**Automatic inserter for axial-lead components**

**Who needs it**
- Electronics factories that still fit resistors, diodes and similar parts through holes in boards for power supplies and appliances.
- Filling by hand is slow, and wrong parts are found only after soldering.

**What it must do**
- Take parts from tape and fit them to bare boards at a peak of at least 22,000 an hour, for closely spaced parts.
- Draw on at least 18 different tapes, in any order.
- Serve hole spacings from 7.62 to 20.32 mm, and copper-clad steel leads up to 0.8 mm thick.
- Place parts along or across the board.
- Hold each part in place until soldering.
- Catch a wrong or missing part before the board leaves.
- Take at least 100 bare boards in one loading, then feed itself.
- Need its waste emptied no more than once a shift.

**What it must fit**
- Boards from 150 x 120 to 508 x 381 mm, 1.6 mm thick, with two 3 mm tooling holes 5 mm in from the front edge and the ends. Board size changes about once a week.
- Filled boards leave 900 mm above the floor.
- Folded packs of axial tape to IEC 60286-1: 52.4 ± 1.5 mm between tapes, 5.08 mm pitch.
- Floor space 3.5 m wide and 3.2 m deep with covers shut; mass at most 2,300 kg.
- Three-phase 200 V and air at 0.5 MPa; indoors at 10 to 35 °C.

**Safety**
- Opening a cover over moving tools must stop them.

**Business**
- 60 machines a year.
- Factory cost at most €90,000 each.

The designer's answer:

**What 164 milliseconds allow**

At 22,000 parts an hour each part gets 3,600 / 22,000 = 0.164 s. In that time a part must arrive, be cut, bent, pushed in and secured below, and the board must move on.

The thickest lead sets the forces. I take 350 N/mm² as the shear strength of copper-clad steel. A 0.8 mm lead then needs 0.503 mm² x 350 = 176 N, and a pair 352 N.

**One fixed point, and a board that moves**

I can move the head or the board. A moving head needs a second carriage below the board, in line with it anywhere over 508 x 381 mm, and the part supply must follow both. So head and clinch stand still, and the board rides on an XY table.

A board may lie either way round, so both axes travel 508 mm. Each has a 400 W servo and a ball screw of 10 mm lead. At 368 mm/s the screw turns at 2,210 rpm, below the motor's 3,000. Rated force is about 715 N. The screw seats stand 596 mm apart, and over the 25 °C room range the steel grows about 0.17 mm. One end therefore floats in a needle bearing.

Parts across the board need a quarter turn. A motor on the table would add a drive and more moving cable. Instead the board sits on a 760 mm aluminium disc with four rollers. A fixed yoke drops over one roller, the table runs an arc, and the disc turns; a sprung plunger then holds it. The cost target decides this. It also decides that board rails are moved by hand, since sizes change only weekly.

Two taper pins of 2.95 mm enter the 3 mm tooling holes. The finger that pushes boards along also tips the rocker that works these pins, which saves another actuator.

**Twenty tapes, one queue**

A sliding magazine of 18 feeders at 50.8 mm pitch might have to jump 17 x 50.8 = 864 mm between parts. In 0.164 s that is 5.3 m/s, so it is out. I put 20 fixed dispensers over a pair of chains instead. They drop parts into the chains' carriers in program order, and the chains advance only 12.7 mm per part, about 78 mm/s.

Each dispenser wheel is 50.8 mm wide and passes between tapes at their narrowest, 50.9 mm. Its blade shears the leads no more than 7 mm behind the wheel's axis, so the torque is about 352 N x 7 mm = 2.5 N m. The geared stepper is rated 3.5 N m.

A probe above the chains measures every part. Cutter wheels then trim the leads and lay the part in two clip belts, which carry it under the head. The clips pass 20 mm above the board.

**Cut, bend, push, fold**

The pushers need a 65.6 mm stroke. A screw of 10 mm lead would average 4,800 rpm to go down and back in 0.164 s. A 13 mm crank behind a 5:1 gearbox, working through a 100:250 lever, averages about 1,830 rpm at the motor. I take the crank. At mid-stroke its rated force is 11.3 N m / 13 mm x 100/250 = 348 N. The leads are cut within the first 5 mm, near dead centre, where more than 600 N is available.

Formers and pushers need different strokes. A second servo would do it, but three 6 mm balls are far cheaper. They lock the formers' hollow shaft to the pushers' inner shaft for 55.2 mm. The formers then stop 0.8 mm above the board, the balls escape into a recess, and the pushers go on alone. They can come to 0.84 mm; the servo turns back at each part's height. That reversal takes it above its average speed, so peak speed and torque at the full rate are still to be worked out.

Right- and left-hand screws space the tools from 7.62 to 24.13 mm, above and below the board. At the small end the housings meet.

Below, a 40 mm cylinder at 0.5 MPa gives 628 N in theory and 530 N rated. That is 265 N per arm, and the arms' two levers are nearly equal, so 176 N at each lead is covered. The arms cut the leads and fold them inward, and a sprung contact reports each lead. The unit drops only 10 mm between parts, and 40 mm more when the board turns.

**Boards in, waste out**

A full hopper holds 139 boards: 222.5 mm / 1.6 mm. They weigh about 780 N, against a 1,000 N lift. The lift lowers the stack by one board and two blades slide in above it. The blades rest on the hopper shelves, so their cylinders only push.

Suction draws offcuts from the clinch and from the feed chute into a sealed drawer. Waste tapes fall into a bin under the chains.

**Iron, sheet and 1,200 dispensers**

The base covers 1,780 x 1,490 mm. A solid steel bed 100 mm thick would weigh 2,080 kg and use up nine tenths of the mass limit. I choose a ribbed grey-iron box with 12 mm walls, which also houses the electrics, and a hollow iron bridge for the head. Both are cast from foam patterns, which form the hollows without core boxes at 60 a year, then stress-relieved and machined on their pads.

- Formers, pushers, holders, anvils and clinch arms are tool steel D2: milled soft, hardened, then ground or eroded where they slide and cut.
- Saddle, table plate, disc and board rails are machined aluminium.
- The cabinet is laser-cut, bent steel sheet on a welded tube frame.
- Scrap nozzle, chute and end horn are printed in nylon powder; 60 a year would not pay for moulds.
- Dispensers number 1,200 a year. That justifies an extruded channel for the body and an investment-cast blade with its tape horns in one piece. The wheels are turned, notched and hardened.

I buy motors, drives, guides, ball screws, cylinders, chains, clip belts, gas springs and switchgear.

**Building from the inside out**

1. Feet and electrical panels go into the base.
2. The clinch unit goes into its well, and the table is built round it through the saddle's window.
3. The bridge comes down with the part transfer unit already on it; the head, built on a bench, is bolted and dowelled to it.
4. Cabinet frame, conveyors and back panels follow, then the sequencer.
5. Head plate, doors, sides, roof and hood close the machine; the line housings and scrap box come last.

**Check against the brief**

- Rate: to be tested. The clinch's own movements take about 97 ms of the 164, partly while the head moves. The other 67 ms must hold the table's step and the valves' delays; a timing chart of these has to come before the trial.
- Tapes: met, 20 in any order. Tape at its narrowest clears the wheels by only 0.05 mm a side, so feeding it is to be tested.
- Hole spacing: met, 7.62 to 24.13 mm.
- 0.8 mm leads: head, clinch and dispensers have the force. The trim wheels need about 11 N m, above the feed servo's rated 6 but below its 18 N m peak; to be tested.
- Parts along or across: met, four positions.
- Parts held until soldering, and wrong or missing parts caught: to be tested.
- Boards: met; the line takes 125 x 100 mm and up. Smaller ones are laid in by hand.
- Line height: met, 900 mm.
- Loading: met, 139 boards.
- Waste once a shift: to be tested.
- Floor: met, 3.09 x 2.82 m.
- Mass: about 2,000 kg by estimate; to be weighed.
- Supplies: met, 200 V three-phase and 0.5 MPa.
- Room temperature: two fans cool the bays; to be tested at 35 °C.
- Covers: hood, infeed lid, sequencer guard and tape bin open a two-channel circuit that drops the drives and vents the air. Stopping time is to be tested.
- Cost: not costed; a priced parts list with labour must be set against the €90,000 before release. The undriven disc, hand-set rails, ball coupling, foam patterns and dispenser processes serve it.

I accept that parts with 5 mm between their holes cannot be inserted, as the brief starts at 7.62 mm. Other weak spots stay open. A former reaches 6.5 mm outboard of its hole, so parts in line need that room. By estimate, holes must lie 7 mm from a guided edge, or 9 mm with the disc turned. The buyer must still be asked whether the board layouts leave this room. In the far corners of travel the table plate would meet the clinch, so the controller must bar those corners; that limit has to be programmed and tried at low speed before release. Some offcuts are levered out of the clips early and miss the chute. This last one I don't accept: they can fall on a board, and a loose steel end in a power supply can short it and start a fire. Keeping offcuts off the boards is therefore missed. They come loose at the head: the inner 2.5 mm of each offcut lies on a shear block, while its clip drops 15.8 mm round the nose pulley. The chute begins about 270 mm behind that, and can't be stretched to them, as under the head it would bar the way of formers and parts. Still to be worked out is a shear block that lets each offcut go with its clip, or a suction mouth that takes it there, clear of the formers at every span and of the parts on the board. A trial must then show that none falls. The model has neither.

design.py (build123d, millimetres) builds the pieces and their assembly, and ends with product, the parts list, where each made piece names the folder of its shop programs. Its other words: bodies: what moves as one, the first standing still; joins: how the copies of a body hold; joints: a tree, each at 0 in the pose drawn; stops: copies that meet at the end of a range; loops: pins that close a linkage; couples: gears, screws, belts and cables; followers: pushed along until they touch; springs: their two ends; order: each copy with the way it comes from, and how far; show: about six seconds of the product at work; yearly: how many are made in a year; spec: the ratings, loads, sizes and flows of such a product; drives: what moves each axis; tools: tool points with their payload; harnesses: wires and cables with their ends, holds and runs, cut to length; tolerances: datums, sizes and fits that matter, by piece. Part 1 of 13:

FILE: design.py
"""Automatic axial-lead component inserter with a 20-station sequencer, board destacker, outfeed and scrap collector.

The origin lies on the floor under the insertion axis; x runs with the boards, y toward the rear.
"""
from collections import namedtuple
from math import asin, atan2, ceil, cos, degrees, hypot, pi, radians, sin, sqrt, tan

from build123d import *


def about(size, middle=0):
    return middle - size / 2, middle + size / 2


def row(count, pitch, middle=0):
    return [middle + (k - (count - 1) / 2) * pitch for k in range(count)]


def polar(radius, angle):
    return radius * cos(radians(angle)), radius * sin(radians(angle))


def corners(circle):
    """Four holes on a bolt circle, at 45 degrees."""
    return [polar(circle / 2, 45 + 90 * k) for k in range(4)]


# ---- Main sizes
HALF_WIDTH, HEIGHT = 900, 1615
FRONT, BACK = -740, 800
SKIRT_Z, DOOR_TOP, WAIST, WAIST_GAP = 100, 899, 953, 0.8  # the gap lies between the sloped sheets and the front beam
BOARD_Z, BOARD_L, BOARD_W, BOARD_T = 900, 508, 381, 1.6  # SMEMA board line
TOP = BOARD_Z + BOARD_T
GUIDE_Y = BOARD_W / 2 + 0.5
SHEET, THIN, TUBE, TUBE_WALL = 2, 1.5, 40, 3
HAND_EDGE = 0.3  # the chamfer on cut edges that a hand meets
INSIDE = HALF_WIDTH - SHEET

# ---- Standard parts
PITCH = {3: 0.5, 4: 0.7, 5: 0.8, 6: 1, 8: 1.25, 10: 1.5, 12: 1.75, 16: 2, 30: 3.5}
CLEARANCE = {3: 3.4, 4: 4.5, 5: 5.5, 6: 6.6, 8: 9, 10: 11, 12: 13.5, 16: 17.5}
WIDE_HOLES = ("Fixed hinge leaf", "Moving hinge leaf", "Lower back", "Upper back", "Roof", "Skirt", "Side cover", "Head plate", "Dispenser track", "Touch cover")  # 1 larger, for their long patterns
DEEP_CORES = ("Base", "Bridge", "Clinch carriage", "feed plate", "front rail", "rear rail")  # their tapped holes are drilled on through the wall
RUN_OUT = {"Take-up block": 8, "Dispenser blade": 3}  # thread beyond the tip of a screw that is drawn further in, or whose hole is tapped through
COUNTERBORE = {3: 6, 4: 8, 5: 9.5, 6: 11, 8: 14, 10: 18, 12: 20, 16: 26}
CAP_HEAD = {3: (5.5, 2.5), 4: (7, 3), 5: (8.5, 4), 6: (10, 5), 8: (13, 6), 10: (16, 8), 12: (18, 10), 16: (24, 14)}  # ISO 4762: head, key
BUTTON_HEAD = {3: (5.7, 2), 4: (7.6, 2.5), 5: (9.5, 3), 6: (10.5, 4)}  # ISO 7380: head, key
Guide = namedtuple("Guide", "rail_w rail_h pitch screw sunk block_w block_l height skirt across along")
GUIDE_25 = Guide(23, 22, 60, "M6x25", 9, 48, 84, 36, 5.5, 35, 35)
GUIDE_20 = Guide(20, 17.5, 60, "M5x20", 8.5, 44, 77.5, 30, 4.6, 32, 36)
GUIDE_12 = Guide(12, 8, 25, "M3x10", 4.5, 27, 34.7, 13, 3, 20, 15)
Flange = namedtuple("Flange", "square pilot circle shaft reach")
SERVO_60 = Flange(60, 50, 70, 14, 30)
GEARHEAD_90 = Flange(90, 70, 105, 22, 42)
NEMA_17 = Flange(42, 22, 31 * sqrt(2), 5, 20)
TABLE_SERVO, FEED_SERVO, HEAD_SERVO = (0, 60, 105), (55, 60, 105), (70, 80, 150)  # gearhead, square, length
FLANGE_T, SET_SCREW_SUNK = 8, 4.5
Clip = namedtuple("Clip", "groove outside t")  # DIN 6799
CLIP_9, CLIP_4 = Clip(9, 18.5, 1.1), Clip(4, 9, 0.7)
Key = namedtuple("Key", "width top")  # DIN 6885; its top is counted from the shaft's axis
KEY_12, KEY_14, KEY_22, KEY_ROOM = Key(4, 7.5), Key(5, 9), Key(6, 13.5), 0.4
PRESS, SLIP, BUSH_PRESS, RUN, LEAD_IN, FLAT = 0.02, 0.02, 0.03, 0.04, 0.5, 0.5  # on the diameter: dowels tight (P7) and free, bushes, shafts; chamfer; flat under a set screw
RING_PRESS, SMALL_RING_PRESS = 0.02, 0.015  # a bearing's outer ring in its seat, N7: over and under 18
ROOT_R, FLOOR_R = 1, 0.5  # inside corners of hardened pieces, turned and milled
Bearing = namedtuple("Bearing", "bore outside width")
NEEDLE_BEARING = Bearing(12, 24, 13)  # NA4901
SENSOR_D, SENSOR_L = 8, 11

# ---- Coil springs
Coil = namedtuple("Coil", "wire outer active_coils free_length fitted_length")
PLUNGER_COIL, HOLDER_COIL, ARM_COIL, ANVIL_COIL = Coil(1.2, 9.6, 9, 30, 22), Coil(0.5, 4, 10, 13.2, 9.8), Coil(0.6, 4.6, 14, 19, 15), Coil(0.4, 3.2, 20, 17, 14.5)

# ---- Materials and finishes
STEEL, SHEET_STEEL, TOOL_STEEL, ALUMINIUM, IRON = "mild steel S235", "steel DC01", "tool steel D2", "aluminium 6061-T6", "cast iron GJL-300"
IVORY, WHITE, DARK, BLUE = "#e6e3da paint", "#e9eaee paint", "#2f353b paint", "#35699a paint"
BLACKENED, BLACK, ANODISED = "blackened steel", "black plastic", "black anodised aluminium"

# ---- Base and bridge castings
BASE_X, BASE_Y, BASE_Z, DECK_Z = 890, (FRONT + 40, BACK - 10), 110, 720
BASE_WALL, DECK_T, PAD_Z = 12, 16, 725
BAY_X, BAY_W, BAY_Z, BULKHEAD_Y, PANEL_Y = row(3, 590), 530, (175, 690), -470, -478
PANEL_W, PANEL_H, PANEL_Z, PANEL_SCREWS = 500, 480, 432, [(x, z) for x in about(470) for z in about(450)]
WELL_X, WELL_Y, WELL_Z = (-170, 330), (-70, 120), 505
SKIRT_SCREWS = [(y, z) for y in (-660, 740) for z in (150, 560)]
BACK_SCREWS = [(x, z) for x in about(1680) for z in (150, 680)]
DECK_HOLE_D, DECK_HOLES, FLOOR_HOLE, HOSE_HOLE = 70, [(x, -535) for x in about(1630)] + [(x, -545) for x in about(498)], (400, -560), (0, -44)  # cable ways
GROMMET_BORE = 18  # its lip stretches round larger bundles
BEAM_X, BEAM_Y, BEAM_Z, BRIDGE_WALL = 850, (55, 455), (1108, 1325), 12
ARCH_X, LEG_X, LEG_Y, BEAM_PAD_Z = 500, 700, (255, 455), 1330
BEAM_FACE, LEG_FOOT_T, LEG_FOOT_Y = BEAM_Y[0] + 4, 25, (LEG_Y[0] - 45, LEG_Y[1] + 45)
BRIDGE_DOWELS, BRIDGE_EYES = [(x, LEG_Y[1] + 24) for x in about(LEG_X + BEAM_X)], [(x, 280) for x in about(1280)]
BRIDGE_SCREWS = [(x, y) for x in (LEG_X + 30, BEAM_X - 30) for y in (LEG_Y[0] - 24, LEG_Y[1] + 24)]
FAN_SCREWS = [(u, u) for u in about(105)]

# ---- Feet
FOOT_D, FOOT_THREAD, FOOT_NUT_H = 150, 30, 24
FEET = [(840, FRONT + 85), (-295, FRONT + 85), (-840, BACK - 58), (0, BACK - 58), (840, BACK - 58)]
JACK = (-840, FRONT + 85)

# ---- Table
TRAVEL, RAIL_L, RAIL_SCREWS, BLOCK_SPREAD = 254, 1120, row(10, 120), 500
Y_RAIL_X, Y_RAIL_Z, X_RAIL_Y, SHOULDER_W, SHOULDER_H = 430, 734, 370, 8, 3
SADDLE_WINDOW, SADDLE_EYES, TABLE_BORE = (about(720), (-325, 350)), [(x, y) for x in about(1000) for y in (-310, 310)], 710
SADDLE_Z, SADDLE_T, SADDLE_Y = Y_RAIL_Z + GUIDE_25.height, 30, (-400, 495)
TABLE_Z, TABLE_T, TABLE_X, TABLE_Y = SADDLE_Z + SADDLE_T + GUIDE_20.height, 20, 410, (-400, 425)
SCREW_D, SCREW_LEAD, SCREW_RISE, SCREW_OFFSET, NUT_L, BUFFER_T = 20, 10, 32, 35, 56, 10
SCREW_ROOM, THRUST_SEAT, FLOATING_SEAT = TRAVEL + NUT_L / 2 + BUFFER_T, 28 - RING_PRESS, NEEDLE_BEARING.outside - RING_PRESS
BRACKET_X, BRACKET_W, BRACKET_FOOT, CAP_NIP = (SCREW_ROOM + 6, SCREW_ROOM + 96), 60, 12, 0.5
Y_SCREW_X, Y_SCREW_Z = RAIL_L / 2 + SCREW_OFFSET, SADDLE_Z + SCREW_RISE - GUIDE_20.height
DISC_Z, DISC_T, DISC_R, DISC_WINDOW, DISC_CORNER = 855, 15, 380, (568, 470), 45
DISC_TOP, DISC_RIM = DISC_Z + DISC_T, [(DISC_R, 0), (DISC_R, 9), (DISC_R - 6, 9), (DISC_R - 6, DISC_T)]
BALL_ROLLERS = [polar(370, a) for a in (90, 210, 330)]
EDGE_ROLLERS, SETTING_ROLLER, ECCENTRIC_COLLAR = [polar(DISC_R + 8, a) for a in (45, 285)], polar(DISC_R + 8, 165), (8, 8)
HOLD_DOWNS = [polar(DISC_R + 11, a) for a in (135, 315)]
INDEX_R, NOTCH_ANGLE, PLUNGER_R, PLUNGER_RISE = 355, 115, 392, 24
INDEX_ROLLERS = corners(2 * INDEX_R)
CODE_R, CODE_D, CODE_STEP = 335, 6, 2  # one to four holes tell the disc's quarters apart
CODE_HOLES = [polar(CODE_R, a) for k in range(4) for a in row(k + 1, CODE_STEP, 90 * k)]
FIXTURE_L, FIXTURE_H, FIXTURE_SCREW, FIXTURE_STEP, FIXTURE_SLOT_Y, FIXTURE_GRIP = 600, 35, (292, 15), 10, 12, 10
FIXTURE_HOLES = [(x, side * (GUIDE_Y + FIXTURE_SCREW[1] - k * FIXTURE_STEP)) for x in about(2 * FIXTURE_SCREW[0]) for side in (-1, 1) for k in range(1, 18)]
PLUNGER_D = 8 - RUN
PLUNGER_NOSE = DISC_R + 3.5 + PLUNGER_D / sqrt(2) - PLUNGER_R  # its centre, seated in a V
TOOLING_X, TOOLING_Y, TOOLING_HOLE, LEDGE = BOARD_L / 2 - 5, BOARD_W / 2 - 5, 3, (3.5, 2.5)
FIXTURE_W, FIXTURE_WEB, FIXTURE_SPAN, FIXTURE_RELIEF, SETTING_PITCH = 24, 6, 562, 3, 20
PIN_SHAFT_D, PIN_SHAFT_AT, PIN_SWING, PIN_LUG_L, PIN_BUSH_D = 10, (34, 31), 12, 12, 14  # its place is counted from the rail's guide face and foot
PIN_FLAT_L, PIN_REACH, PIN_ARM_T, PIN_NOSE_Z = 560, GUIDE_Y + PIN_SHAFT_AT[0] - TOOLING_Y, 10, TOP - DISC_TOP - PIN_SHAFT_AT[1]
LOCATOR_SHANK, LOCATOR_D, LOCATOR_L, LOCATOR_LAND = (4, 8), TOOLING_HOLE - 0.05, 4.5, BOARD_T + 0.2
ROCKER_PAD, ROCKER_TOP, ROCKER_BOSS = 28, 12, 21
DETENT_R, DETENT_PIN, DETENT_BALL, DETENT_FACE, DETENT_BLOCK_X, DETENT_FLOOR = 28, (5, 20), 6, 3.2, (-17, 23), -22
DETENT_AT, DETENT_PLAY = polar(DETENT_R, -PIN_SWING / 2), 0.05
DETENT_SEATED = sqrt((DETENT_PIN[0] + DETENT_BALL) ** 2 / 4 - DETENT_AT[1] ** 2)  # the ball's centre, against the pin's flank
LATCH_T, LATCH_SET, LATCH_HOLES = 0.6, 4, [(x, 10) for x in row(27, SETTING_PITCH)]  # a latch is bent 4 degrees further than it sits

# ---- Span slides of head and clinch: x from the lead's hole outward
SPAN, SPAN_RANGE, SPAN_LEAD = 15, (7.62, 24.13), 2
SPAN_TRAVEL = [(end - SPAN) / 2 for end in SPAN_RANGE]
WALL_X, WALL_Y, WALL_T, TOOL_BACK, SPAN_Y, SPAN_RAIL_L = 57, 27, 12, 14, 17, 112
TOOL_IN, TOOL_SIDE, TOOL_OUT, TOOL_BLOCK_X = -SPAN_RANGE[0] / 2, 16, WALL_X - SPAN_RANGE[1] / 2, 27.5
SPAN_NUT_D, SPAN_NUT_L, END_PLATE_T, SPAN_RISE, SPAN_BEARING_SEAT = 12, 14, 8, 24, 16 - SMALL_RING_PRESS

# ---- Insertion head: z from the board's top
LEAD_Z, FORMER_Z, PUSHER_Z, FORMER_STROKE = 53, (56, 212), (66.4, 239), 55.2
FORMER_X, FORMER_Y, PUSHER_X, TIP_X, PLAY = (-0.4, 6.5), (-5, 3), (-2.45, -0.45), -1.8, 0.03
FORMER_PIN, PUSHER_PIN, HOLDER_PIVOT, HOLDER_SPRING = (3.3, 205), (0, 232), (-12, 92), (1.1, 108)
FORMER_GROOVE, PUSHER_T, TONGUE, TONGUE_L, TOOL_PIN_D = 0.9, 5.9, 0.8, 150, 4
FORMER_V, TOE_Z, TOE_SLOPE = 0.9, LEAD_Z - 0.7, 17
TIP_W, TIP_TAPER = 2.4, (6, 14)  # the tips of formers and pushers pass between parts in rows of 2.54
TOOL_PIN_SEAT, TOOL_PIN_SLOT = TOOL_PIN_D - PRESS / 2, TOOL_PIN_D + RUN
HOUSING_Z, HEAD_RAIL_Z, LUG_X, COVER_Y, HOLDER_TAIL_Y = (60, 140), 107, 9, FORMER_Y[0] - PLAY - 1.5, (-19.5, -16)
MOUNT_X, HEAD_BODY_Z, YOKE_Z, BALL_Z, SHAFT_D, SLEEVE_D = 70, (280, 400), 258, 388, 12, 20
BALL_X, BALL_SLOPE, BALL_ANGLES, BUFFER_Z = SLEEVE_D / 2 - 3.05, 8, (0, 120, 240), HEAD_BODY_Z[1] + 4
STOP_RING_Z, CLEVIS_Z, BALL_GROOVE = BUFFER_Z + 4 + FORMER_STROKE, 496, (7.8, 3.3, 50)  # the groove's root diameter, radius and flank angle
HEAD_BODY_W, HEAD_BODY_SUNK, HEAD_BORE, MOUNT_DOWELS = 90, 2, 30, [(x, 310) for x in about(2 * MOUNT_X - 26)]
BUSH_RELIEF = (27.6, 4)  # for the grinding wheel, under the lock bush's flange: diameter, width
SLEEVE_L, SLEEVE_THREAD, SHAFT_L, SHAFT_STUDS = STOP_RING_Z + 12.5 - YOKE_Z, 18, CLEVIS_Z - 10 - YOKE_Z, (13, 22)
RETURN_PAD_T, DEPTH_SETTING, JAM_NUT_H = 2, 1.5, 6.8  # the stop ring may be set so much shallower than it is drawn
CLEVIS_PIN, SLIDE_BLOCK, LEVER_SLOT, LEVER_EYE = (8, 30), (16, 14), 27, 14
LEVER_L, LEVER_Z, LEVER_T, LEVER_ARM, LINK_L, CRANK_R = 250, 496, 16, 100, 100, 13
LEVER_TILT = degrees(asin(CRANK_R / LEVER_ARM))
STROKE = 2 * LEVER_L * tan(radians(LEVER_TILT))
CRANK_Y, CRANK_Z, DRIVE_X = LEVER_L - LEVER_ARM * cos(radians(LEVER_TILT)), LEVER_Z + LINK_L, (50, 80)

# ---- Beside the head
FINGER_X, YOKE_X, DROP_CYLINDER, DROP_Z, DROP_STROKE = -135, 378, (64, 33, 83), 1030, 50
FINGER_T, FINGER_FACE, FINGER_SCREWS = 10, -61, about(17)  # with its face there, two strokes of the table take the shortest board from nip to nip
DISC_SENSOR, DISC_SENSOR_Z = (15, 22, 36), 80
CAMERA_REACH, CAMERA_TURN, CAMERA_TILT, CAMERA_X = 366, 34, 43.5, 240  # from the insertion point
MANIFOLD_X, MANIFOLD_Y = -450, 250

# ---- Clinch unit: z from the tools' tips
CLINCH_LIFT, DRIVER_STROKE, CLINCH_RAIL_Z, DRIVER_Z, CARRIAGE_Z = 50, 3, -122, -105, (-202, -190)
CLINCH_Z = BOARD_Z - 0.5 - CLINCH_LIFT
ARM_PIVOT, ANVIL_PIVOT, ECCENTRIC, ANVIL_Y, CONTACT_Z, ANVIL_SPRING_Z, ARM_SPRING = (2, -40), (0.5, -18), (6.3, -12), (3.1, 7.2), -32, -25, (26, -76)
PEDESTAL_W, PEDESTAL_FOOT, PEDESTAL_Y, DUCT_Y = 80, 170, WALL_Y + WALL_T + GUIDE_20.height, -37
DUCT_D, DUCT_PATH, DUCT_BEND, CYLINDER_SCREWS = 18, [(0, -30), (0, 120), (21, 165)], 40, corners(56.5)[::2]
NOZZLE_W, NOZZLE_Y, NOZZLE_Z, NOZZLE_WALL, ANVIL_STOP = 30, -3.5, (-9.8, -3.8), 1.2, (6.09, -28.5)
ARM_PIN, ANVIL_PIN, ANVIL_STOP_PIN = (4, 20), (4, 10), (3, 10)
ANVIL_NOSE, BEAK = [(-3.5, -7), (-0.9, -7), (-0.6, -1.37), (-3.5, -1.75)], [(3.8, -1.25), (0.6, -1.25), (1.1, 0), (4, 0)]
ANVIL_STEP = [(ANVIL_Y[0], 0), (ANVIL_Y[0], -LEDGE[1] - 0.5, 0.5), (ANVIL_Y[1] + 1, -LEDGE[1] - 0.5), (ANVIL_Y[1] + 1, 0)]
ECCENTRIC_D, ECCENTRIC_LOCK_Y = 4 - PRESS - SLIP, 10.5

# ---- Feed from the sequencer to the head: z from the board's top
CARRIER_PITCH, POCKETS, POCKET_R = 12.7, 12, 32
NOSE_R, PULLEY_R, CLIP_RISE, CLIPS, BELT_X = 7.8, 24, 8, 48, (21.5, 27.9)  # XL belt, 10 and 30 teeth
NOSE_Z = LEAD_Z - CLIP_RISE - NOSE_R
PULLEY = (253, NOSE_Z - NOSE_R + PULLEY_R)
CUTTER = (PULLEY[0], PULLEY[1] + 2 * POCKET_R)
SPROCKET = (CUTTER[0] + 2 * POCKET_R, CUTTER[1])
FEED_PLATE_X, FEED_SHAFT_D, CUTTER_X, GEAR_X, GEAR_MODULE = (28.5, 38.5), 12, (23.3, 24.7), 42, 1
HANGER_W, HANGER_Y, HANGER_Z, SPACER_L, FEED_BEARING_SEAT = 130, (190, 370), (190, 202), 60, 28 - RING_PRESS
HANGER_DOWELS, KEEPER_RISE, GUIDE_T, TRIM_EDGE = about(70), (8.7, 12), 9, [(19, -17), (46, -30.5)]
HUB_D, CUTTER_HUB_L, NOSE_BEARING_SEAT = 26, 12, 14 - SMALL_RING_PRESS
CHAIN_X, SPROCKET_R, CARRIERS = 14, 26, 270  # 6.35 roller chain, 24 teeth
CHAIN_L, CHAIN_Z = (CARRIERS - POCKETS) * CARRIER_PITCH / 2, TOP + SPROCKET[1]
PITCH_R, CHAIN_KEY_X, CHAIN_KEY_L = POCKETS * CARRIER_PITCH / 2 / pi, -53, 12  # the pitch radius of sprockets and belt pulleys
LANE_X, LANE_R, UPPER_GUIDE_Y, LEAF_Y, LEAF_T, LEAF_GAPS = (18.3, 20.3), POCKET_R + 0.6, (-42, 10), (33, 51), 0.3, (21, 3)
STRIPPER, CHUTE_SCREWS, PROBE_Y = [(22, -17), (36, -3)], [(42, 14), (53, 14)], SPROCKET[0] + 5 * CARRIER_PITCH
CHUTE_FLOOR, CHUTE_WALL, CHUTE_THROAT, CHUTE_SOCKET, SCRAP_TUBE_Y = -32, 1.5, (40, 4), (85, 100), 763
CHUTE_OUTLET = CHUTE_FLOOR + CHUTE_WALL + DUCT_D / 2

# ---- Sequencer
DROP_Y = 2.5  # a cut part meets the chain so far behind the axis of its wheel
STATIONS = [SPROCKET[0] + (46 + 4 * k) * CARRIER_PITCH - DROP_Y for k in range(20)]
TAPE_GAP, TAPE_TOLERANCE, TAPE_PITCH, WHEEL_NOTCHES = 52.4, 1.5, 5.08, 20  # IEC 60286-1 axial tape
WHEEL_X, WHEEL_R = (TAPE_GAP - TAPE_TOLERANCE - 0.1) / 2, WHEEL_NOTCHES * TAPE_PITCH / 2 / pi
WHEEL_NOTCH, NOSE_NOTCH, POCKET_NOTCH = (WHEEL_R + 0.4, 1.5), (NOSE_R - 0.2, 2.5), (POCKET_R + 0.6, 2)  # the radius that they lie on, their diameter
TRACK_X, TRACK_Z, DISPENSER_W, DISPENSER_Z, BLADE_BAR_Z = (34, 44), (960, 1050), 48, (-21.5, 21), (-13, -4)
BED_L, BED_T, TAKE_UP_Y, TAKE_UP_H, TAKE_UP_T, TAKE_UP = 1080, 12, (-19, 28), 36, 8, 16
FEED_FACE, TAIL_FACE, HUB_SCREW = FEED_PLATE_X[1] + 1.5, TRACK_X[1] + TAKE_UP_T + 1.5, FEED_SHAFT_D / 2 - FLAT + 6  # outer faces of the flanged bearings; top of a set screw
STAND_X, STAND_Y, STAND_Z, LOW_RAIL_Z, TIE_Z = 320, (BACK, 2040), 70, 160, (250, 640)
STAND_MIDDLE, STAND_L, STAND_TOP = sum(STAND_Y) / 2, STAND_Y[1] - STAND_Y[0], TRACK_Z[0] - TUBE / 2
STAND_LEG_L, LOW_RAIL_L, CROSS_RAIL_L = TRACK_Z[0] - TUBE - STAND_Z, STAND_L - 2 * TUBE, 2 * STAND_X - TUBE
STAND_ENDS, FOOT_PLATE_T, STAND_NUT_H = about(STAND_L - TUBE, STAND_MIDDLE), 12, 14.8
PACK, LOADED, SHELF_X, GUARD_Z, TAPE_ROD_D, TAPE_RODS = (255, 75, 60), 2, 72, 1460, 25, [(x, 1400) for x in about(30)]
TAPE_LANE, TAPE_LANE_D, TAPE_LINES = 67, 16, [y + WHEEL_R for y in STATIONS]  # each tape hangs plumb over the back of its wheel
WHEEL_SHAFT_D, WHEEL_FLAT, WHEEL_BORE_X = 8, 1, (-33, -23)
TENON_L, TENON_T, TENON_Y, TENON_Z = 8, 4, (8, 20), -17  # on the left side of a blade
BLADE_ROOM = 0.5  # beside the left side and over the top of a blade, which stay as cast
BLADE_LEFT_X, BLADE_WINDOW_Z = BLADE_ROOM - TRACK_X[0], BLADE_BAR_Z[1] + BLADE_ROOM
HORN_X, HORN_Y, HORN_R, HORN_Z = (WHEEL_X + 1, 32), 22, 16, (-30, -12.5)  # on a blade's back: it turns the waste tape of the station behind it down
MIDDLE_RAIL_Y, BED_SCREWS, BED_BRIDGE = -14, (-526, 22, 500), 16  # clear of the hanging waste tapes

# ---- Cabinet: depths from the doors' faces
POST_X, POST_Y, SOLE_Y = INSIDE - TUBE / 2, (-270, 270, BACK - SHEET - TUBE / 2), (FRONT + 30, BACK - SHEET)  # frame
FRAME_Z, FRONT_BEAM, OPENING_Z, SOLE_SCREWS = (PAD_Z + TUBE, HEIGHT - SHEET - TUBE), (30, 50), 840, (-500, 350, 680)
CROWN_DEPTH, CHEEK_DEPTH, PILLAR_W, CONSOLE_X = 403, 285, 85, 483
PILLAR_X, UPPER_Z = HALF_WIDTH - PILLAR_W, FRAME_Z[1] + TUBE / 2
SOLE_RAIL_L, TOP_RAIL_L, OPENING_W, BEAM_L = SOLE_Y[1] - SOLE_Y[0], SOLE_Y[1] - FRONT - CROWN_DEPTH, POST_Y[1] - POST_Y[0] - TUBE, 2 * POST_X - TUBE
POST_L, FRONT_POST_L = FRAME_Z[1] - FRAME_Z[0], WAIST - FRAME_Z[0]
SLOPE = [(CROWN_DEPTH, HEIGHT), (205, HEIGHT, 45), (44, 1270, 1400), (6, WAIST)]  # the line of pillars, hood and console
SILL = [(255, 985), (255, 1005), (85, 1005), (FRONT_BEAM[0], 958), (FRONT_BEAM[0], 912)]
DOOR_W, DOOR_T, DOOR_X, DOOR_PIVOT, DOOR_PIN_D = 594, 20, row(3, 601), 11, 6
DOOR_HANDS, DOOR_SWINGS, DOOR_BRACKET_HOLES = (-1, -1, 1), (201.5, 125.5, 201.5), [(x, DOOR_T / 2) for x in about(32)]
DOOR_PINS = [x + hand * (DOOR_W / 2 - DOOR_PIVOT) for x, hand in zip(DOOR_X, DOOR_HANDS)]
CATCHES = [(x - hand * 260, DECK_Z - 12) for x, hand in zip(DOOR_X, DOOR_HANDS)]
BUMPER_Z, BUMPER_H, BUMPER_T, BUMPER_WALLS = 937, 34, 20, (3, 6)
BUMPER_SPANS = {"Front rail": (-HALF_WIDTH, CONSOLE_X - 1), "Console rail": (CONSOLE_X + 1, HALF_WIDTH)}  # its seam lies in line with the console's
VENT_Y, VENT_Z, VENT_D = -580, 420, 110

# ---- Hood
HOOD_X, HOOD_W, HOOD_OPEN, HOOD_EDGE_Z = (CONSOLE_X - PILLAR_X) / 2, CONSOLE_X + PILLAR_X - 8, 72, 957
HINGE_DEPTH, HINGE_Z, HINGE_L, HINGE_SCREWS = 400, HEIGHT - 3, 1182, row(6, 231.5)
WINDOW_W, WINDOW_Z, PANE_LAP, PANE_TAPE, HOOD_RIB_T = 1160, (1046, 1545), 18, 1, 3
HANDLE_X, HANDLE_Z, HANDLE_W, HANDLE_H, HANDLE_D = about(690), 1000, 178, 42, 10
STAY_X, STAY_FOOT, STAY_LUG, STAY_TUBE_L = 615, (190, 1333), (-95, -80), 200
STAY_STROKE, STAY_REACH, STAY_BRACKET_T, STAY_WEB_Z, STAY_POST_D = 140, PILLAR_X + HOOD_X - STAY_X, 3, (-42, 60), 16
STAY_POST_L = STAY_REACH - STAY_BRACKET_T - 5

# ---- Console, head plate and signals
CONSOLE_W, CONSOLE_MIDDLE, RECESS_Z, RECESS_DEPTH = PILLAR_X - CONSOLE_X, (PILLAR_X + CONSOLE_X) / 2, (1025, 1467), 200
FASCIA_FOOT, FASCIA_L, FASCIA_TILT = (103, 1094), 375, 8.5
SCREEN, SCREEN_AT = (240, 176), (-12, 229)
SCREEN_STUDS = [(x, y) for x in about(270, SCREEN_AT[0]) for y in about(170, SCREEN_AT[1])]
BUTTON_D, BUTTONS, JOG_AT, JOG_SIZE = 16, [(x, y) for y in (76, 36) for x in row(5, 39, -58)], (89, 56), 63
STOP_Z, TOWER_DEPTH, TOWER_Z, TOWER_D, LAMP_H = 1428, 330, 1742, 36, 33
PLATE_Y, PLATE_T, ARCH = POST_Y[0] - TUBE / 2, 3, [(722, WAIST + 2), (722, 1065, 10), (456, 1206, 10)]
INDICATORS, STIFFENER_T, STIFFENER_SCREWS = [(x, 1464) for x in row(4, 104, 58)], 6, [(x, 1404) for x in (-93, 217, 365)]
REGULATOR_AT, SIGN_AT, VERIFIER_AT, VERIFIER = (298, 1432), (392, 1470), (340, 1122), (130, 70, 72)
SILL_BUTTON, SOCKET_AT, HOOD_SWITCH_Z, BEAM_SENSOR_AT, LAMP_SWITCH_AT = (-755, 235), (776, 1042), 1175, (108, 1055), (225, 1268)

# ---- Board line
TUNNEL_X, TUNNEL_W, TUNNEL_Z = (HALF_WIDTH, 1110), 570, (620, 950)
HOUSING_W, INFEED_X, INFEED_Z, LID_H, OUTFEED_X, OUTFEED_Z = 564, 1655, (610, 1358), 147, 1430, (377, 918)
HATCH_Y, HATCH_Z, END_FLANGE, SEAM = about(500), (850, 916), 20, 40
TUNNEL_BOLT_Z, NUT_STRIP = (650, 870), (6, 12, 240)
TUNNEL_BOLTS = [(y, z) for z in TUNNEL_BOLT_Z for y in POST_Y[:2]]
NOSE_X, CONVEYOR_T, CONVEYOR_Z = TRAVEL + FIXTURE_L / 2 + 2, 10, (OPENING_Z + 20, BOARD_Z + 5)  # conveyors
IDLER_R, IDLER_X, DRIVE_PULLEY_R, BELT_TRACK, BELT_BED = 9, 12, 16, (0.7, 6.3), (760, 6, 10)
PINCH_D, PINCH_Z, BELT_STRETCH = 16, BOARD_T + 7.6, 1.05  # a board squeezes the pinch roller's tyre by 0.4
BOARD_SEATED, BOARD_LOADED = (FINGER_FACE + end for end in (BOARD_L / 2, NOSE_X + IDLER_X + 1 - TRAVEL))  # the table's x: the finger drops behind a new board, and seats it
SMALL_BOARD, HOPPER_X, HOPPER_Z, STACK_STOP, STACK_STOP_Z = (125, 100), (-130, 265), (8, 218), (10, 20), (60, 180)  # the line takes no less; smaller boards are laid on the table by hand
RAIL_SHIFT, STOP_SHIFT = (BOARD_W - SMALL_BOARD[1]) / 2, (BOARD_L - SMALL_BOARD[0]) / 2
BEARER_ROW, BEARER_SUNK, WIDTH_SLOTS, STACK_STOP_X = -36, 8, about(2 * GUIDE_Y + CONVEYOR_T - RAIL_SHIFT), (BOARD_L + 1 + STACK_STOP[0]) / 2
ISOLATOR_AT, GLANDS, GLAND_D, LEAD_D = (43, 705), [(64, -180), (10, -180)], (25, 16), (17, 10)
EARTH_Y, EARTH_ENDS, EARTH_COLLAR, EARTH_LUGS = -180, (10, 14), 4, 1.6
UNION_BORE, LEAD_ENDS, JUNCTION_BOX = 6, [(1098, -262, 372), (1046, -240, 372)], (125, 200, 225)
INFEED_L, OUTFEED_L = INFEED_X - 5 - NOSE_X, OUTFEED_X - 5 - NOSE_X
STACK_X, SEPARATOR, SEPARATOR_Y, SEPARATOR_STROKE, SEPARATOR_PLATE = -(TUNNEL_X[1] + INFEED_X) / 2, (112, 48, 48), 215, 10, 10  # destacker
SHELF_L, SHELF_T, SHELF_FLOOR, SHELF_PROP_Y, BEARER_T, BEARER_H = 260, 30, 24, 16.5, 3, 50
BLADE_L, BLADE_FLOAT, BLADE_TONGUE, SEPARATOR_FLOOR = 100, 0.5, 50, SHELF_FLOOR - THIN
SEPARATOR_WEDGE = [(-12.5, THIN), (-17.5, 0.35), (-17.5, 0.3), (-16.3, 0)]  # from the middle of the slide's end plate
LIFT_BODY, LIFT_PLATE, LIFT_ROD_D, LIFT_RODS = (64, 100, 165), (30, 80, 10), 16, [(0, y) for y in row(3, 30)]
SEPARATOR_PORTS = about(14, SEPARATOR_Y + 32)
STACK_Z, PLATEN_Z, PLATEN_T, PLATEN_L, EDGE_PLATE_T = CONVEYOR_Z[1] + SHELF_FLOOR + THIN, BOARD_Z - 32, 10, 110, 15
PLATEN_STROKE = STACK_Z - PLATEN_Z - PLATEN_T - EDGE_PLATE_T  # from under the belts up to the stack
LOADING_SILL, SERVICE_OPENING, SERVICE_Z, SERVICE_LAP = INFEED_Z[1] - LID_H + 30, (240, 360), 610, 16

# ---- Scrap collector
BOX_AT, BOX_W, BOX_H, BOX_SEAM, BOX_FLOOR = (-1325, FRONT + 505), 400, 540, 243, 22
BOX_WINDOW, BOX_WINDOW_Z, LATCH_AT = (270, 98), 135, (-160, 107)
CHAMBER_Y, TRAY_W, TRAY_OPENING = BOX_W / 2 - END_FLANGE - 0.5, 356, (BOX_FLOOR - 0.5, 200)

# ---- Electrical bays
SERVO_DRIVE, STEPPER_DRIVE, CONTROLLER, FILTER = (55, 160, 140), (150, 118, 60), (260, 170, 110), (220, 70, 60)  # width, height, depth
BREAKER, CONTACTOR, SAFETY_RELAY, SUPPLY, TERMINALS = (54, 85, 75), (45, 78, 85), (22.5, 100, 115), (86, 125, 128), (432, 55, 48)
DUCT_L, DUCT_W, DUCT_H = 440, 50, 80
TOUCH_COVER_X, TOUCH_COVER_Z, TOUCH_COVER_T, DOOR_WAY_X = about(1750), (165, 700), 3, 380
CARD_W, CARD_CORNER, CARD_RISE, IO_BOARD_L, DISPENSER_BOARD_L, CARD_AXES = 76, 2, 7, 300, 190, 4  # the boards fit 3 inch snap track
SOCKET_Y, MOTOR_SOCKETS, IO_SOCKETS, BUS_INSET = 29, row(CARD_AXES, 42), row(6, 44), 9
INPUTS, OUTPUTS = ([[f"{kind}{8 * socket + k + 1}" for k in range(8)] for socket in range(count)] for kind, count in (("IN", 4), ("OUT", 2)))

# ---- Cable ways
BAR_D, BAR_Y, BAR_Z, LONG_BAR_X, TIE_PITCH = 12, (POST_Y[0] + 10, POST_Y[2] - 10), 1336, (-300, 325), 145
RISER_X, RISER_Z, RISER_L, LONG_BAR_L = 800, 1080, 300, BAR_Y[1] - BAR_Y[0] + BAR_D
TIE_HOLES, SMALL_TIE_HOLES, MOUNT_H, PILLAR_WAY_Y, BEARER_TIE = (6, 14), (4, 10), 6, -495, (POST_X + BEARER_ROW, 221)  # a tie's two holes: diameter, distance
MOTOR_LANE, AIR_LANE, CONTROL_LANE, WELL_TIE_Y = -605, -627, -647, WELL_Y[0] - 22
DRAG_X, DRAG_Y, DRAG_W, DRAG_H, DRAG_R, DRAG_LEG = 682, 440, 26, 16, 63, 160
BACK_BUSH, BACK_BUSH_D, GUARD_SWITCH = (-118, 1034), 25, (-250, GUARD_Z - 20)
BOX_HOSES, BOX_LEAD, LEAD_BUSH_D, BUSH_BORE, SPIGOT_L = [(100, 190), (40, 190)], (140, 300), 13, 7, 50
CUFF_D, CUFF_GRIP, CUFF_TAIL = 25, 20, 10
VALVES, VALVE_X = ["FINGER", "YOKE", "LIFT_LONG", "LIFT_SHORT", "CLINCH", "FRONT_SEPARATOR", "REAR_SEPARATOR"], row(8, 19)
VALVE_PORTS = (32, 52)
LAMPS = [f"LAMP_{k + 1}" for k in range(len(INDICATORS))]


# ================================================================ Features
RIGHT, LEFT, REAR, FORE, UP, DOWN = (1, 0, 0), (-1, 0, 0), (0, 1, 0), (0, -1, 0), (0, 0, 1), (0, 0, -1)
SIDES = (-1, 1)
CUT = Mode.SUBTRACT
AXES = {"X": (RIGHT, REAR, UP), "Y": (REAR, RIGHT, UP), "Z": (UP, RIGHT, REAR)}  # the axis, then u and v across it


def across(axis, at):
    """The sketch plane across an axis: (y, z) on X, (x, z) on Y, (x, y) on Z."""
    return {"X": Plane.YZ.offset(at), "Y": Plane.XZ.offset(-at), "Z": Plane.XY.offset(at)}[axis]


def oblong(us, vs, radius=0):
    return [(us[0], vs[0], radius), (us[1], vs[0], radius), (us[1], vs[1], radius), (us[0], vs[1], radius)]


def outline(points):
    """A face through corners (u, v) or (u, v, radius)."""
    spots, ends, edges = [Vector(*p[:2]) for p in points], [], []
    for k, (corner, point) in enumerate(zip(spots, points)):
        back, ahead = (spots[k - 1] - corner).normalized(), (spots[(k + 1) % len(spots)] - corner).normalized()
        radius, half = point[2] if len(point) > 2 else 0, radians(back.get_angle(ahead)) / 2
        ends.append([corner + way * (radius / tan(half)) for way in (back, ahead)])
        if radius:
            edges.append(Edge.make_three_point_arc(ends[k][0], corner + (back + ahead).normalized() * (radius / sin(half) - radius), ends[k][1]))
    edges += [Edge.make_line(a[1], b[0]) for a, b in zip(ends, ends[1:] + ends[:1]) if (a[1] - b[0]).length > 1e-6]
    return Face(Wire.combine(edges, 1e-5)[0])


def block(xs, ys, zs, mode=Mode.ADD):
    with Locations((sum(xs) / 2, sum(ys) / 2, sum(zs) / 2)):
        Box(*(abs(b - a) for a, b in (xs, ys, zs)), mode=mode)


def prism(axis, span, *outlines, mode=Mode.ADD):
    """Outlines extruded along an axis."""
    faces = [outline(points) for points in outlines]
    with BuildSketch(across(axis, min(span))) as sketch:
        add(faces)
    extrude(sketch.sketch, max(span) - min(span), dir=AXES[axis][0], mode=mode)


def rod(axis, span, d, at=((0, 0),), mode=Mode.ADD):
    with BuildSketch(across(axis, min(span))) as sketch:
        with Locations(*at):
            Circle(d / 2)
    extrude(sketch.sketch, max(span) - min(span), dir=AXES[axis][0], mode=mode)


def bore(axis, span, d, at=((0, 0),)):
    rod(axis, span, d, at, CUT)


def seat(axis, span, d, at=((0, 0),), lead=LEAD_IN):
    """A bore that fits, with a lead-in at the first end of its span."""
    bore(axis, span, d, at)
    inward = Vector(AXES[axis][0]) * (span[1] - span[0])
    add([Solid.make_cone(d / 2 + lead, d / 2, lead, Plane(across(axis, span[0]).from_local_coords(p), z_dir=inward)) for p in at], mode=CUT)


def blind_thread(axis, span, d, at=((0, 0),)):
    """Tapped from the first end of its span; the core hole goes two pitches further."""
    bore(axis, span, d, at)
    bore(axis, (span[1], span[1] + (2 if span[1] > span[0] else -2) * PITCH[d]), d - PITCH[d], at)


def slots(axis, span, length, width, at, angle=0):
    with BuildSketch(across(axis, min(span))) as sketch:
        with Locations(*at):
            SlotOverall(length, width, rotation=angle)
    extrude(sketch.sketch, max(span) - min(span), dir=AXES[axis][0], mode=CUT)


def hexagon(span, flats, mode=Mode.ADD):
    prism("Z", span, [polar(flats / sqrt(3), 60 * k) for k in range(6)], mode=mode)


def turned(profile, axis="Z", mode=Mode.ADD):
    """A profile of (radius, length) revolved about an axis."""
    face = outline(profile)
    with BuildSketch({"X": Plane.YX, "Y": Plane.XY, "Z": Plane.XZ}[axis]) as sketch:
        add(face)
    revolve(sketch.sketch.faces(), Axis((0, 0, 0), AXES[axis][0]), mode=mode)


def funnel(start, size, end, d, mode=Mode.ADD):
    """A passage that changes from an oblong in one plane to a circle in another."""
    ring = Face(Wire([Edge.make_three_point_arc(*(polar(d / 2, a + 45 * k) for k in (-1, 0, 1))) for a in range(0, 360, 90)]))
    with BuildSketch(start) as mouth:
        Rectangle(*size)
    with BuildSketch(end) as outlet:
        add(ring)
    loft([mouth.sketch, outlet.sketch], mode=mode)


def round_root(piece, d, *faces, radius=ROOT_R):
    """Fillets a hub along x where it meets these faces."""
    rings = piece.edges().filter_by(GeomType.CIRCLE).filter_by(lambda edge: abs(2 * edge.radius - d) < 1e-4)
    fillet([ring for ring in rings if any(abs(ring.arc_center.X - x) < 1e-4 for x in faces)], radius)


def stud(d, shoulder, tip):
    """The profile of a threaded end from its relief to its chamfered tip."""
    way, root = 1 if tip > shoulder else -1, d / 2 - 0.9
    return [(root, shoulder), (root, shoulder + 2 * way), (d / 2, shoulder + 2 * way), (d / 2, tip - 0.9 * way), (root, tip), (0, tip)]


def clip_groove(clip, face):
    """On a shaft along x, just beyond a bearing's face."""
    turned(oblong((clip.groove / 2, clip.outside), (face, face + (clip.t + 0.05) * (1 if face > 0 else -1))), "X", CUT)


def beside(path, distance, t):
    """A bent sheet's path moved to its left; bends without a radius of their own have t inside."""
    ways = [(Vector(*b[:2]) - Vector(*a[:2])).normalized() for a, b in zip(path, path[1:])]
    moved = []
    for point, a, b in zip(path, ways[:1] + ways, ways + ways[-1:]):
        shift, turn = Vector(-a.Y - b.Y, a.X + b.X) * (distance / (1 + a.dot(b))), a.cross(b).Z
        radius = point[2] if len(point) > 2 else 2 * t if turn > 0 else t
        moved.append((point[0] + shift.X, point[1] + shift.Y, 0 if abs(turn) < 1e-9 else radius - distance if turn > 0 else radius + distance))
    return moved


def section(path, t, offset=0):
    """The outline of a bent sheet that lies to the left of its path."""
    return beside(path, offset, t) + beside(path, offset + t, t)[::-1]


def dressed(panel, t):
    """A panel of thickness t with its cut edges broken on both sides; round holes and corner reliefs stay as cut."""
    through = lambda edge: abs(edge.length - t) < 1e-4
    with BuildPart() as sheet:
        add(panel)
        rims = [face for face in sheet.faces() if face.area > 4 * t * t and any(map(through, face.edges()))]
        chamfer([edge for rim in rims for edge in rim.edges() if not through(edge) and not edge.is_closed], HAND_EDGE)
    return sheet.part


def pan(axis, face, way, us, vs, t, flanges):
    """A sheet with its outer face across an axis, and flanges (low u, high u, low v, high v) folded one way along it."""
    w, u, v = (Vector(a) for a in AXES[axis])
    rims = [*us, *vs]
    flat = [rim + side * 2 * t * bool(depth) for rim, side, depth in zip(rims, (1, -1, 1, -1), flanges)]
    wide = [rim + side * (t + 0.3) * bool(depth) for rim, side, depth in zip(rims, (1, -1, 1, -1), flanges)]
    prism(axis, (face, face + way * t), oblong(flat[:2], flat[2:]))
    for k, depth in enumerate(flanges):
        out, along, other = (u, v, slice(2, 4)) if k < 2 else (v, u, slice(0, 2))
        bend, leg = section([(-2 * t, 0), (0, 0), (0, 2 * t)], t), oblong((-t, 0), (2 * t, depth))
        for points, (start, end) in ((bend, flat[other]), (leg, wide[other])) if depth else ():
            outward, shape = out * SIDES[k % 2], outline(points)
            with BuildSketch(Plane(w * face + out * rims[k] + along * start, outward, outward.cross(w * way))) as sketch:
                add(shape)
            extrude(sketch.sketch, end - start, dir=along)


# ================================================================ Parts list, fastenings and order of assembly
Screw = namedtuple("Screw", "copy d length at way grip sunk clamps into bears_on then")
PIECES, COPIES, PLACES, BODY, SCREWS, CABLE_HOLES = {}, {}, {}, {}, [], []
JOINS, JOINTS, STOPS, COUPLES, LOOPS, FOLLOWERS, SPRINGS, DRIVES = [], [], [], [], [], [], [], []


def spot(origin, z=UP, x=None):
    """A place whose z axis points the given way."""
    return Location(Plane(origin, x_dir=x or (REAR if abs(Vector(z).X) > 0.5 else RIGHT), z_dir=z))


def point(place, at=(0, 0, 0)):
    return (place * Pos(*at)).position


def heading(place, way):
    return point(place, way) - place.position


def all_of(*names):
    """The copies of pieces; a copy's own name stands for itself."""
    return [copy for name in names for copy in ([name] if name in PLACES else COPIES.get(name, ()))]


def listed(name, entry, places, body):
    """Enters copies of a piece, each on its body, and gives their names."""
    PIECES.setdefault(name, entry)
    places, first = places if isinstance(places, list) else [places], len(all_of(name)) + 1
    names = [f"{name}-{first + k}" for k in range(len(places))]
    COPIES.setdefault(name, []).extend(names)
    PLACES.update(zip(names, places))
    BODY.update(zip(names, [body] * len(names) if isinstance(body, str) else body))
    return names


def made(name, material, finish, places, body="frame", **more):
    return listed(name, {"folder": name.lower().replace(" ", "_").replace("-", "_"), "material": material, "finish": finish, **more}, places, body)


def bought(name, what, finish, grams, places, body="frame", **more):
    return listed(name, {"bought": what, "finish": finish, "grams": grams, **more}, places, body)


def standard(name, what, places, body="frame"):
    return listed(name, {"bought": what}, places, body)


def thread(male, d, start, end, pitch=None):
    return {"male": male, "d": d, "pitch": pitch or PITCH[d], "from": [round(v, 3) for v in start], "to": [round(v, 3) for v in end]}


def nearest(name, at):
    return min(all_of(name), key=lambda copy: (PLACES[copy].position - at).length)


def join(copies, other, how):
    """Joins each copy to the nearest copy of the other piece."""
    JOINS.extend([copy, nearest(other, PLACES[copy].position), how] for copy in (all_of(copies) if isinstance(copies, str) else copies))


def screws(size, host, into, points, way, grip, sunk=0, head="Cap", through=None, bears_on=(), then=(), locked=False):
    """Screws on each copy of host, their heads bearing at points in its coordinates.

    They pass grip of what they clamp (host, unless through names it); then is their further way out of the machine.
    """
    d, length = (int(n) for n in size[1:].split("x"))
    for copy in all_of(host) if isinstance(host, str) else host:
        for at in points:
            at, along = point(PLACES[copy], at), heading(PLACES[copy], way)
            tapped, *clamps = (copy if copy in all_of(name) else nearest(name, at) for name in (into, *([copy] if through is None else through)))
            norm = {"Cap": "ISO4762", "Button": "ISO7380", "Set": "ISO4026"}[head]
            (name,) = standard(f"{head} screw {size}" + " with thread lock" * locked, f"{norm} {size}", Location(Plane(at, z_dir=-along)), BODY[tapped])
            SCREWS.append(Screw(name, d, length, at, along, grip, sunk, clamps, tapped, [nearest(shaft, at) for shaft in bears_on], tuple(then)))
            entry, back = PIECES[tapped.rpartition("-")[0]], PLACES[tapped].inverse()
            hole = thread(False, d, point(back, at + along * grip), point(back, at + along * (length + 1)))
            if "bought" in entry and hole not in entry.setdefault("threads", []):
                entry["threads"].append(hole)


def set_screws(size, hubs, shaft, at, way=DOWN, locked=False):
    for hub in all_of(hubs):
        screws(size, [hub], hub, [at], way, -SET_SCREW_SUNK, head="Set", through=[], bears_on=[shaft], locked=locked)


def cable_hole(copy, at, way, d, wall, kind="clear"):
    CABLE_HOLES.append((copy, kind, Vector(at), Vector(way), d, wall))


def holes_of(name):
    """A piece's holes for screws, ties and cables, in its own coordinates: (kind, mouth, way, d, depth)."""
    own, holes, found = all_of(name), [], []
    for s in SCREWS:
        tapped = s.length + RUN_OUT.get(name, 1.5 * PITCH[s.d] if "folder" in PIECES[name] else 1)
        cuts = [(copy, "clear", CLEARANCE[s.d] + (name in WIDE_HOLES), 0, s.grip) for copy in s.clamps] + [(s.into, "tap", s.d, s.grip, tapped)]
        cuts += [(s.clamps[0], "counterbore", COUNTERBORE[s.d], -s.sunk, 0)] if s.sunk else []
        cuts += [(s.into, "core", s.d - PITCH[s.d], tapped, tapped + (7 if name.endswith(DEEP_CORES) else 2) * PITCH[s.d])] if "folder" in PIECES[name] else []
        holes += [(copy, kind, s.at + s.way * start, s.way, d, end - start) for copy, kind, d, start, end in cuts if copy in own]
    for copy, kind, at, along, d, depth in holes + [hole for hole in CABLE_HOLES if hole[0] in own]:
        back = PLACES[copy].inverse()
        found.append((kind, tuple(round(v, 8) for v in point(back, at)), tuple(round(v, 10) for v in heading(back, along)), d, round(depth, 6)))
    return list(dict.fromkeys(found))


def screw_holes(name):
    """Clearance holes, counterbores and tapped holes for all screws of a piece."""
    holes = holes_of(name)
    for kind in ("counterbore", "clear", "tap", "core"):
        if drills := [Solid.make_cylinder(d / 2, depth, Plane(mouth, z_dir=way)) for k, mouth, way, d, depth in holes if k == kind]:
            add(drills, mode=CUT)


def joint(name, kind, on, moves, at, axis, travel=None, **more):
    JOINTS.append({"name": name, "type": kind, "on": on, "moves": moves, "at": list(at), "axis": list(axis), **({"range": list(travel)} if travel else {}), **more})


def stop(name, at, *between):
    STOPS.append({"joint": name, "at": at, "between": list(between)})


def drive(name, by, rated, peak, speed, brake=False):
    DRIVES.append({"joint": name, "by": list(by), "rated": rated, "peak": peak, "speed": speed, "brake": brake})


def spring(copy, coil, foot, head):
    SPRINGS.append({"copy": copy, "from": [foot, list(point(PLACES[copy]))], "to": [head, list(point(PLACES[copy], (0, 0, coil.fitted_length)))]})

def put(way, travel, *names, **more):
    """A step: pieces, copies or @groups that come from one side."""
    return {"put": [c for name in names for c in ([name] if name[0] == "@" else all_of(name))], **({"from": list(way), "travel": travel} if way else {}), **more}


def first(*names, **more):
    return put(None, 0, *names, **more)


def unit(name, way, travel, *steps):
    """A group that is built aside, and the step that puts it."""
    return [{"group": name, "steps": list(steps)}, put(way, travel, "@" + name)]


def with_screws(steps, waiting, groups):
    """The steps, each followed by the screws whose pieces are then all there."""
    order, there = [], set()
    for step in steps:
        if "group" in step:
            inner, groups["@" + step["group"]] = with_screws(step["steps"], waiting, groups)
            order.append({**step, "steps": inner})
            continue
        order.append(step)
        there.update(*(groups.get(name, {name}) for name in step["put"]))
        batches = {}
        for s in [s for s in waiting.values() if there.issuperset([s.into, *s.clamps, *s.bears_on])]:
            batches.setdefault((tuple(round(-v, 6) for v in s.way), s.length + s.sunk + 1 - min(s.grip, 0), s.then), []).append(waiting.pop(s.copy).copy)
        for (way, travel, then), names in batches.items():
            order.append(first(*names, path=[[travel * v for v in way], *map(list, then)]) if then else put(way, travel, *names))
    return order, there


def copies(name, piece):
    return [PLACES[copy] * piece for copy in all_of(name)]


# ================================================================ Standard parts and bought drives
def make_cap_screw(d, length):
    head, key = CAP_HEAD[d]
    with BuildPart() as screw:
        rod("Z", (-length, 0), d)
        rod("Z", (0, d), head)
        hexagon((0.45 * d, d), key, CUT)
    return screw.part


def make_button_screw(d, length):
    (head, key), high = BUTTON_HEAD[d], 0.55 * d
    with BuildPart() as screw:
        turned([(0, -length), (d / 2, -length), (d / 2, 0), (head / 2, 0), (head / 2, 0.25 * high), (0.42 * d, high), (0, high)])
        hexagon((0.3 * high, high), key, CUT)
    return screw.part


def make_set_screw(d, length):
    with BuildPart() as screw:
        rod("Z", (-length, 0), d)
        hexagon((-d / 2, 0), d / 2, CUT)
    return screw.part


def make_shoulder_screw(d, length, tip, tip_length, head):
    """ISO 7379; the shoulder's end lies at z = 0."""
    with BuildPart() as screw:
        rod("Z", (-tip_length, 0), tip)
        rod("Z", (0, length), d)
        rod("Z", (length, length + head), 1.6 * d)
        hexagon((length + 0.3 * head, length + head), d / 2, CUT)
    return screw.part


def make_nut(d, flats, high):
    with BuildPart() as nut:
        hexagon((0, high), flats)
        bore("Z", (0, high), d)
    return nut.part


def make_lock_nut(d, flats, high):
    """ISO 7040."""
    with BuildPart() as nut:
        hexagon((0, high), flats)
        rod("Z", (high, high + 0.3 * d), 1.4 * d)
        bore("Z", (0, high + 0.3 * d), d)
    return nut.part


def make_dowel(d, length):
    with BuildPart() as pin:
        rod("Z", (0, length), d)
        chamfer(pin.edges().filter_by(GeomType.CIRCLE), d / 10)
    return pin.part


def make_clip(clip):
    """E-clip; its mouth opens toward -y."""
    with BuildPart() as ring:
        rod("Z", (0, clip.t), clip.outside)
        bore("Z", (0, clip.t), clip.groove)
        block(about(0.85 * clip.groove), (-clip.outside, 0), (0, clip.t), CUT)
    return ring.part


def clips(clip, places, shaft):
    """E-clips on a shaft; gives the step of each."""
    names = listed(f"Clip {clip.groove}", {"bought": f"DIN6799 {clip.groove}"}, places, [BODY[nearest(shaft, place.position)] for place in places])
    join(names, shaft, "snap")
    return [put(heading(place, REAR), clip.outside, name) for name, place in zip(names, places)]


def dowels(size, places, tight_in):
    names = standard(f"Dowel {size}", f"ISO2338 {size}", places)
    join(names, tight_in, "press")
    return names


def hard_dowels(name, size, places, body="frame"):
    d, length = size
    return bought(name, f"hardened dowel pin ISO 8734, {d} m6 x {length}", "steel", round(0.0062 * d * d * length, 1), places, body)


def make_sensor():
    """Its collar seats at z = 0, and it looks along z."""
    with BuildPart() as sensor:
        turned([(0, -20), (SENSOR_D / 2, -20), (SENSOR_D / 2, SENSOR_L), (2.5, SENSOR_L), (2.5, SENSOR_L - 0.5), (0, SENSOR_L - 0.5)])
        hexagon((-4, 0), 13)
    return sensor.part


def sensor_in(host, at, *then):
    """A sensor that is screwed up into a plate; gives its step."""
    PIECES[host.rpartition("-")[0]]["threads"] = [thread(False, SENSOR_D, at, Vector(at) + (0, 0, SENSOR_L + 1), 1)]
    return first(*bought("Light sensor", "diffuse light sensor M8x1, 24 V PNP, background suppressed", "stainless steel", 12, PLACES[host] * Pos(*at),
                         threads=[thread(True, SENSOR_D, (0, 0, 0), (0, 0, SENSOR_L), 1)]), path=[[0, 0, -15], *then])


def nipple(start):
    """The profile of a grease nipple's neck and head."""
    return [(0, start), (2.5, start), (2.5, start + 4), (3.25, start + 5), (3.25, start + 7), (2, start + 9), (0, start + 9)]


def make_grease_nipple():
    with BuildPart() as fitting:
        rod("Z", (-5, 0), 6)
        hexagon((0, 3), 7)
        turned(nipple(3))
    return fitting.part


def make_ball(d):
    with BuildPart() as ball:
        Sphere(d / 2)
    return ball.part


def make_ring(outside, inside, length):
    """A bush, buffer, bearing ring or coil spring."""
    with BuildPart() as ring:
        rod("Z", (0, length), outside)
        bore("Z", (0, length), inside)
    return ring.part


def make_spring(coil):
    return make_ring(coil.outer, coil.outer - 2 * coil.wire, coil.fitted_length)


def make_outer_ring(d, outside, width, flange=0):
    with BuildPart() as ring:
        rod("Z", (0, width), outside)
        if flange:
            rod("Z", (width - 1.5, width), flange)
        bore("Z", (0, width), d + 0.32 * (outside - d) + 0.1)
    return ring.part


def make_inner_ring(d, outside, width):
    return make_ring(d + 0.32 * (outside - d), d, width)


def bearings(name, what, grams, places, housing, shaft):
    """Rolling bearings, pressed into a housing and onto a shaft; gives the two rings of each."""
    outer = bought(f"{name} outer ring", what, "steel", round(0.7 * grams, 1), places, [BODY[nearest(housing, p.position)] for p in places])
    inner = bought(f"{name} inner ring", what, "steel", round(0.3 * grams, 1), places, [BODY[nearest(shaft, p.position)] for p in places])
    join(outer, housing, "press")
    join(inner, shaft, "press")
    return list(zip(outer, inner))
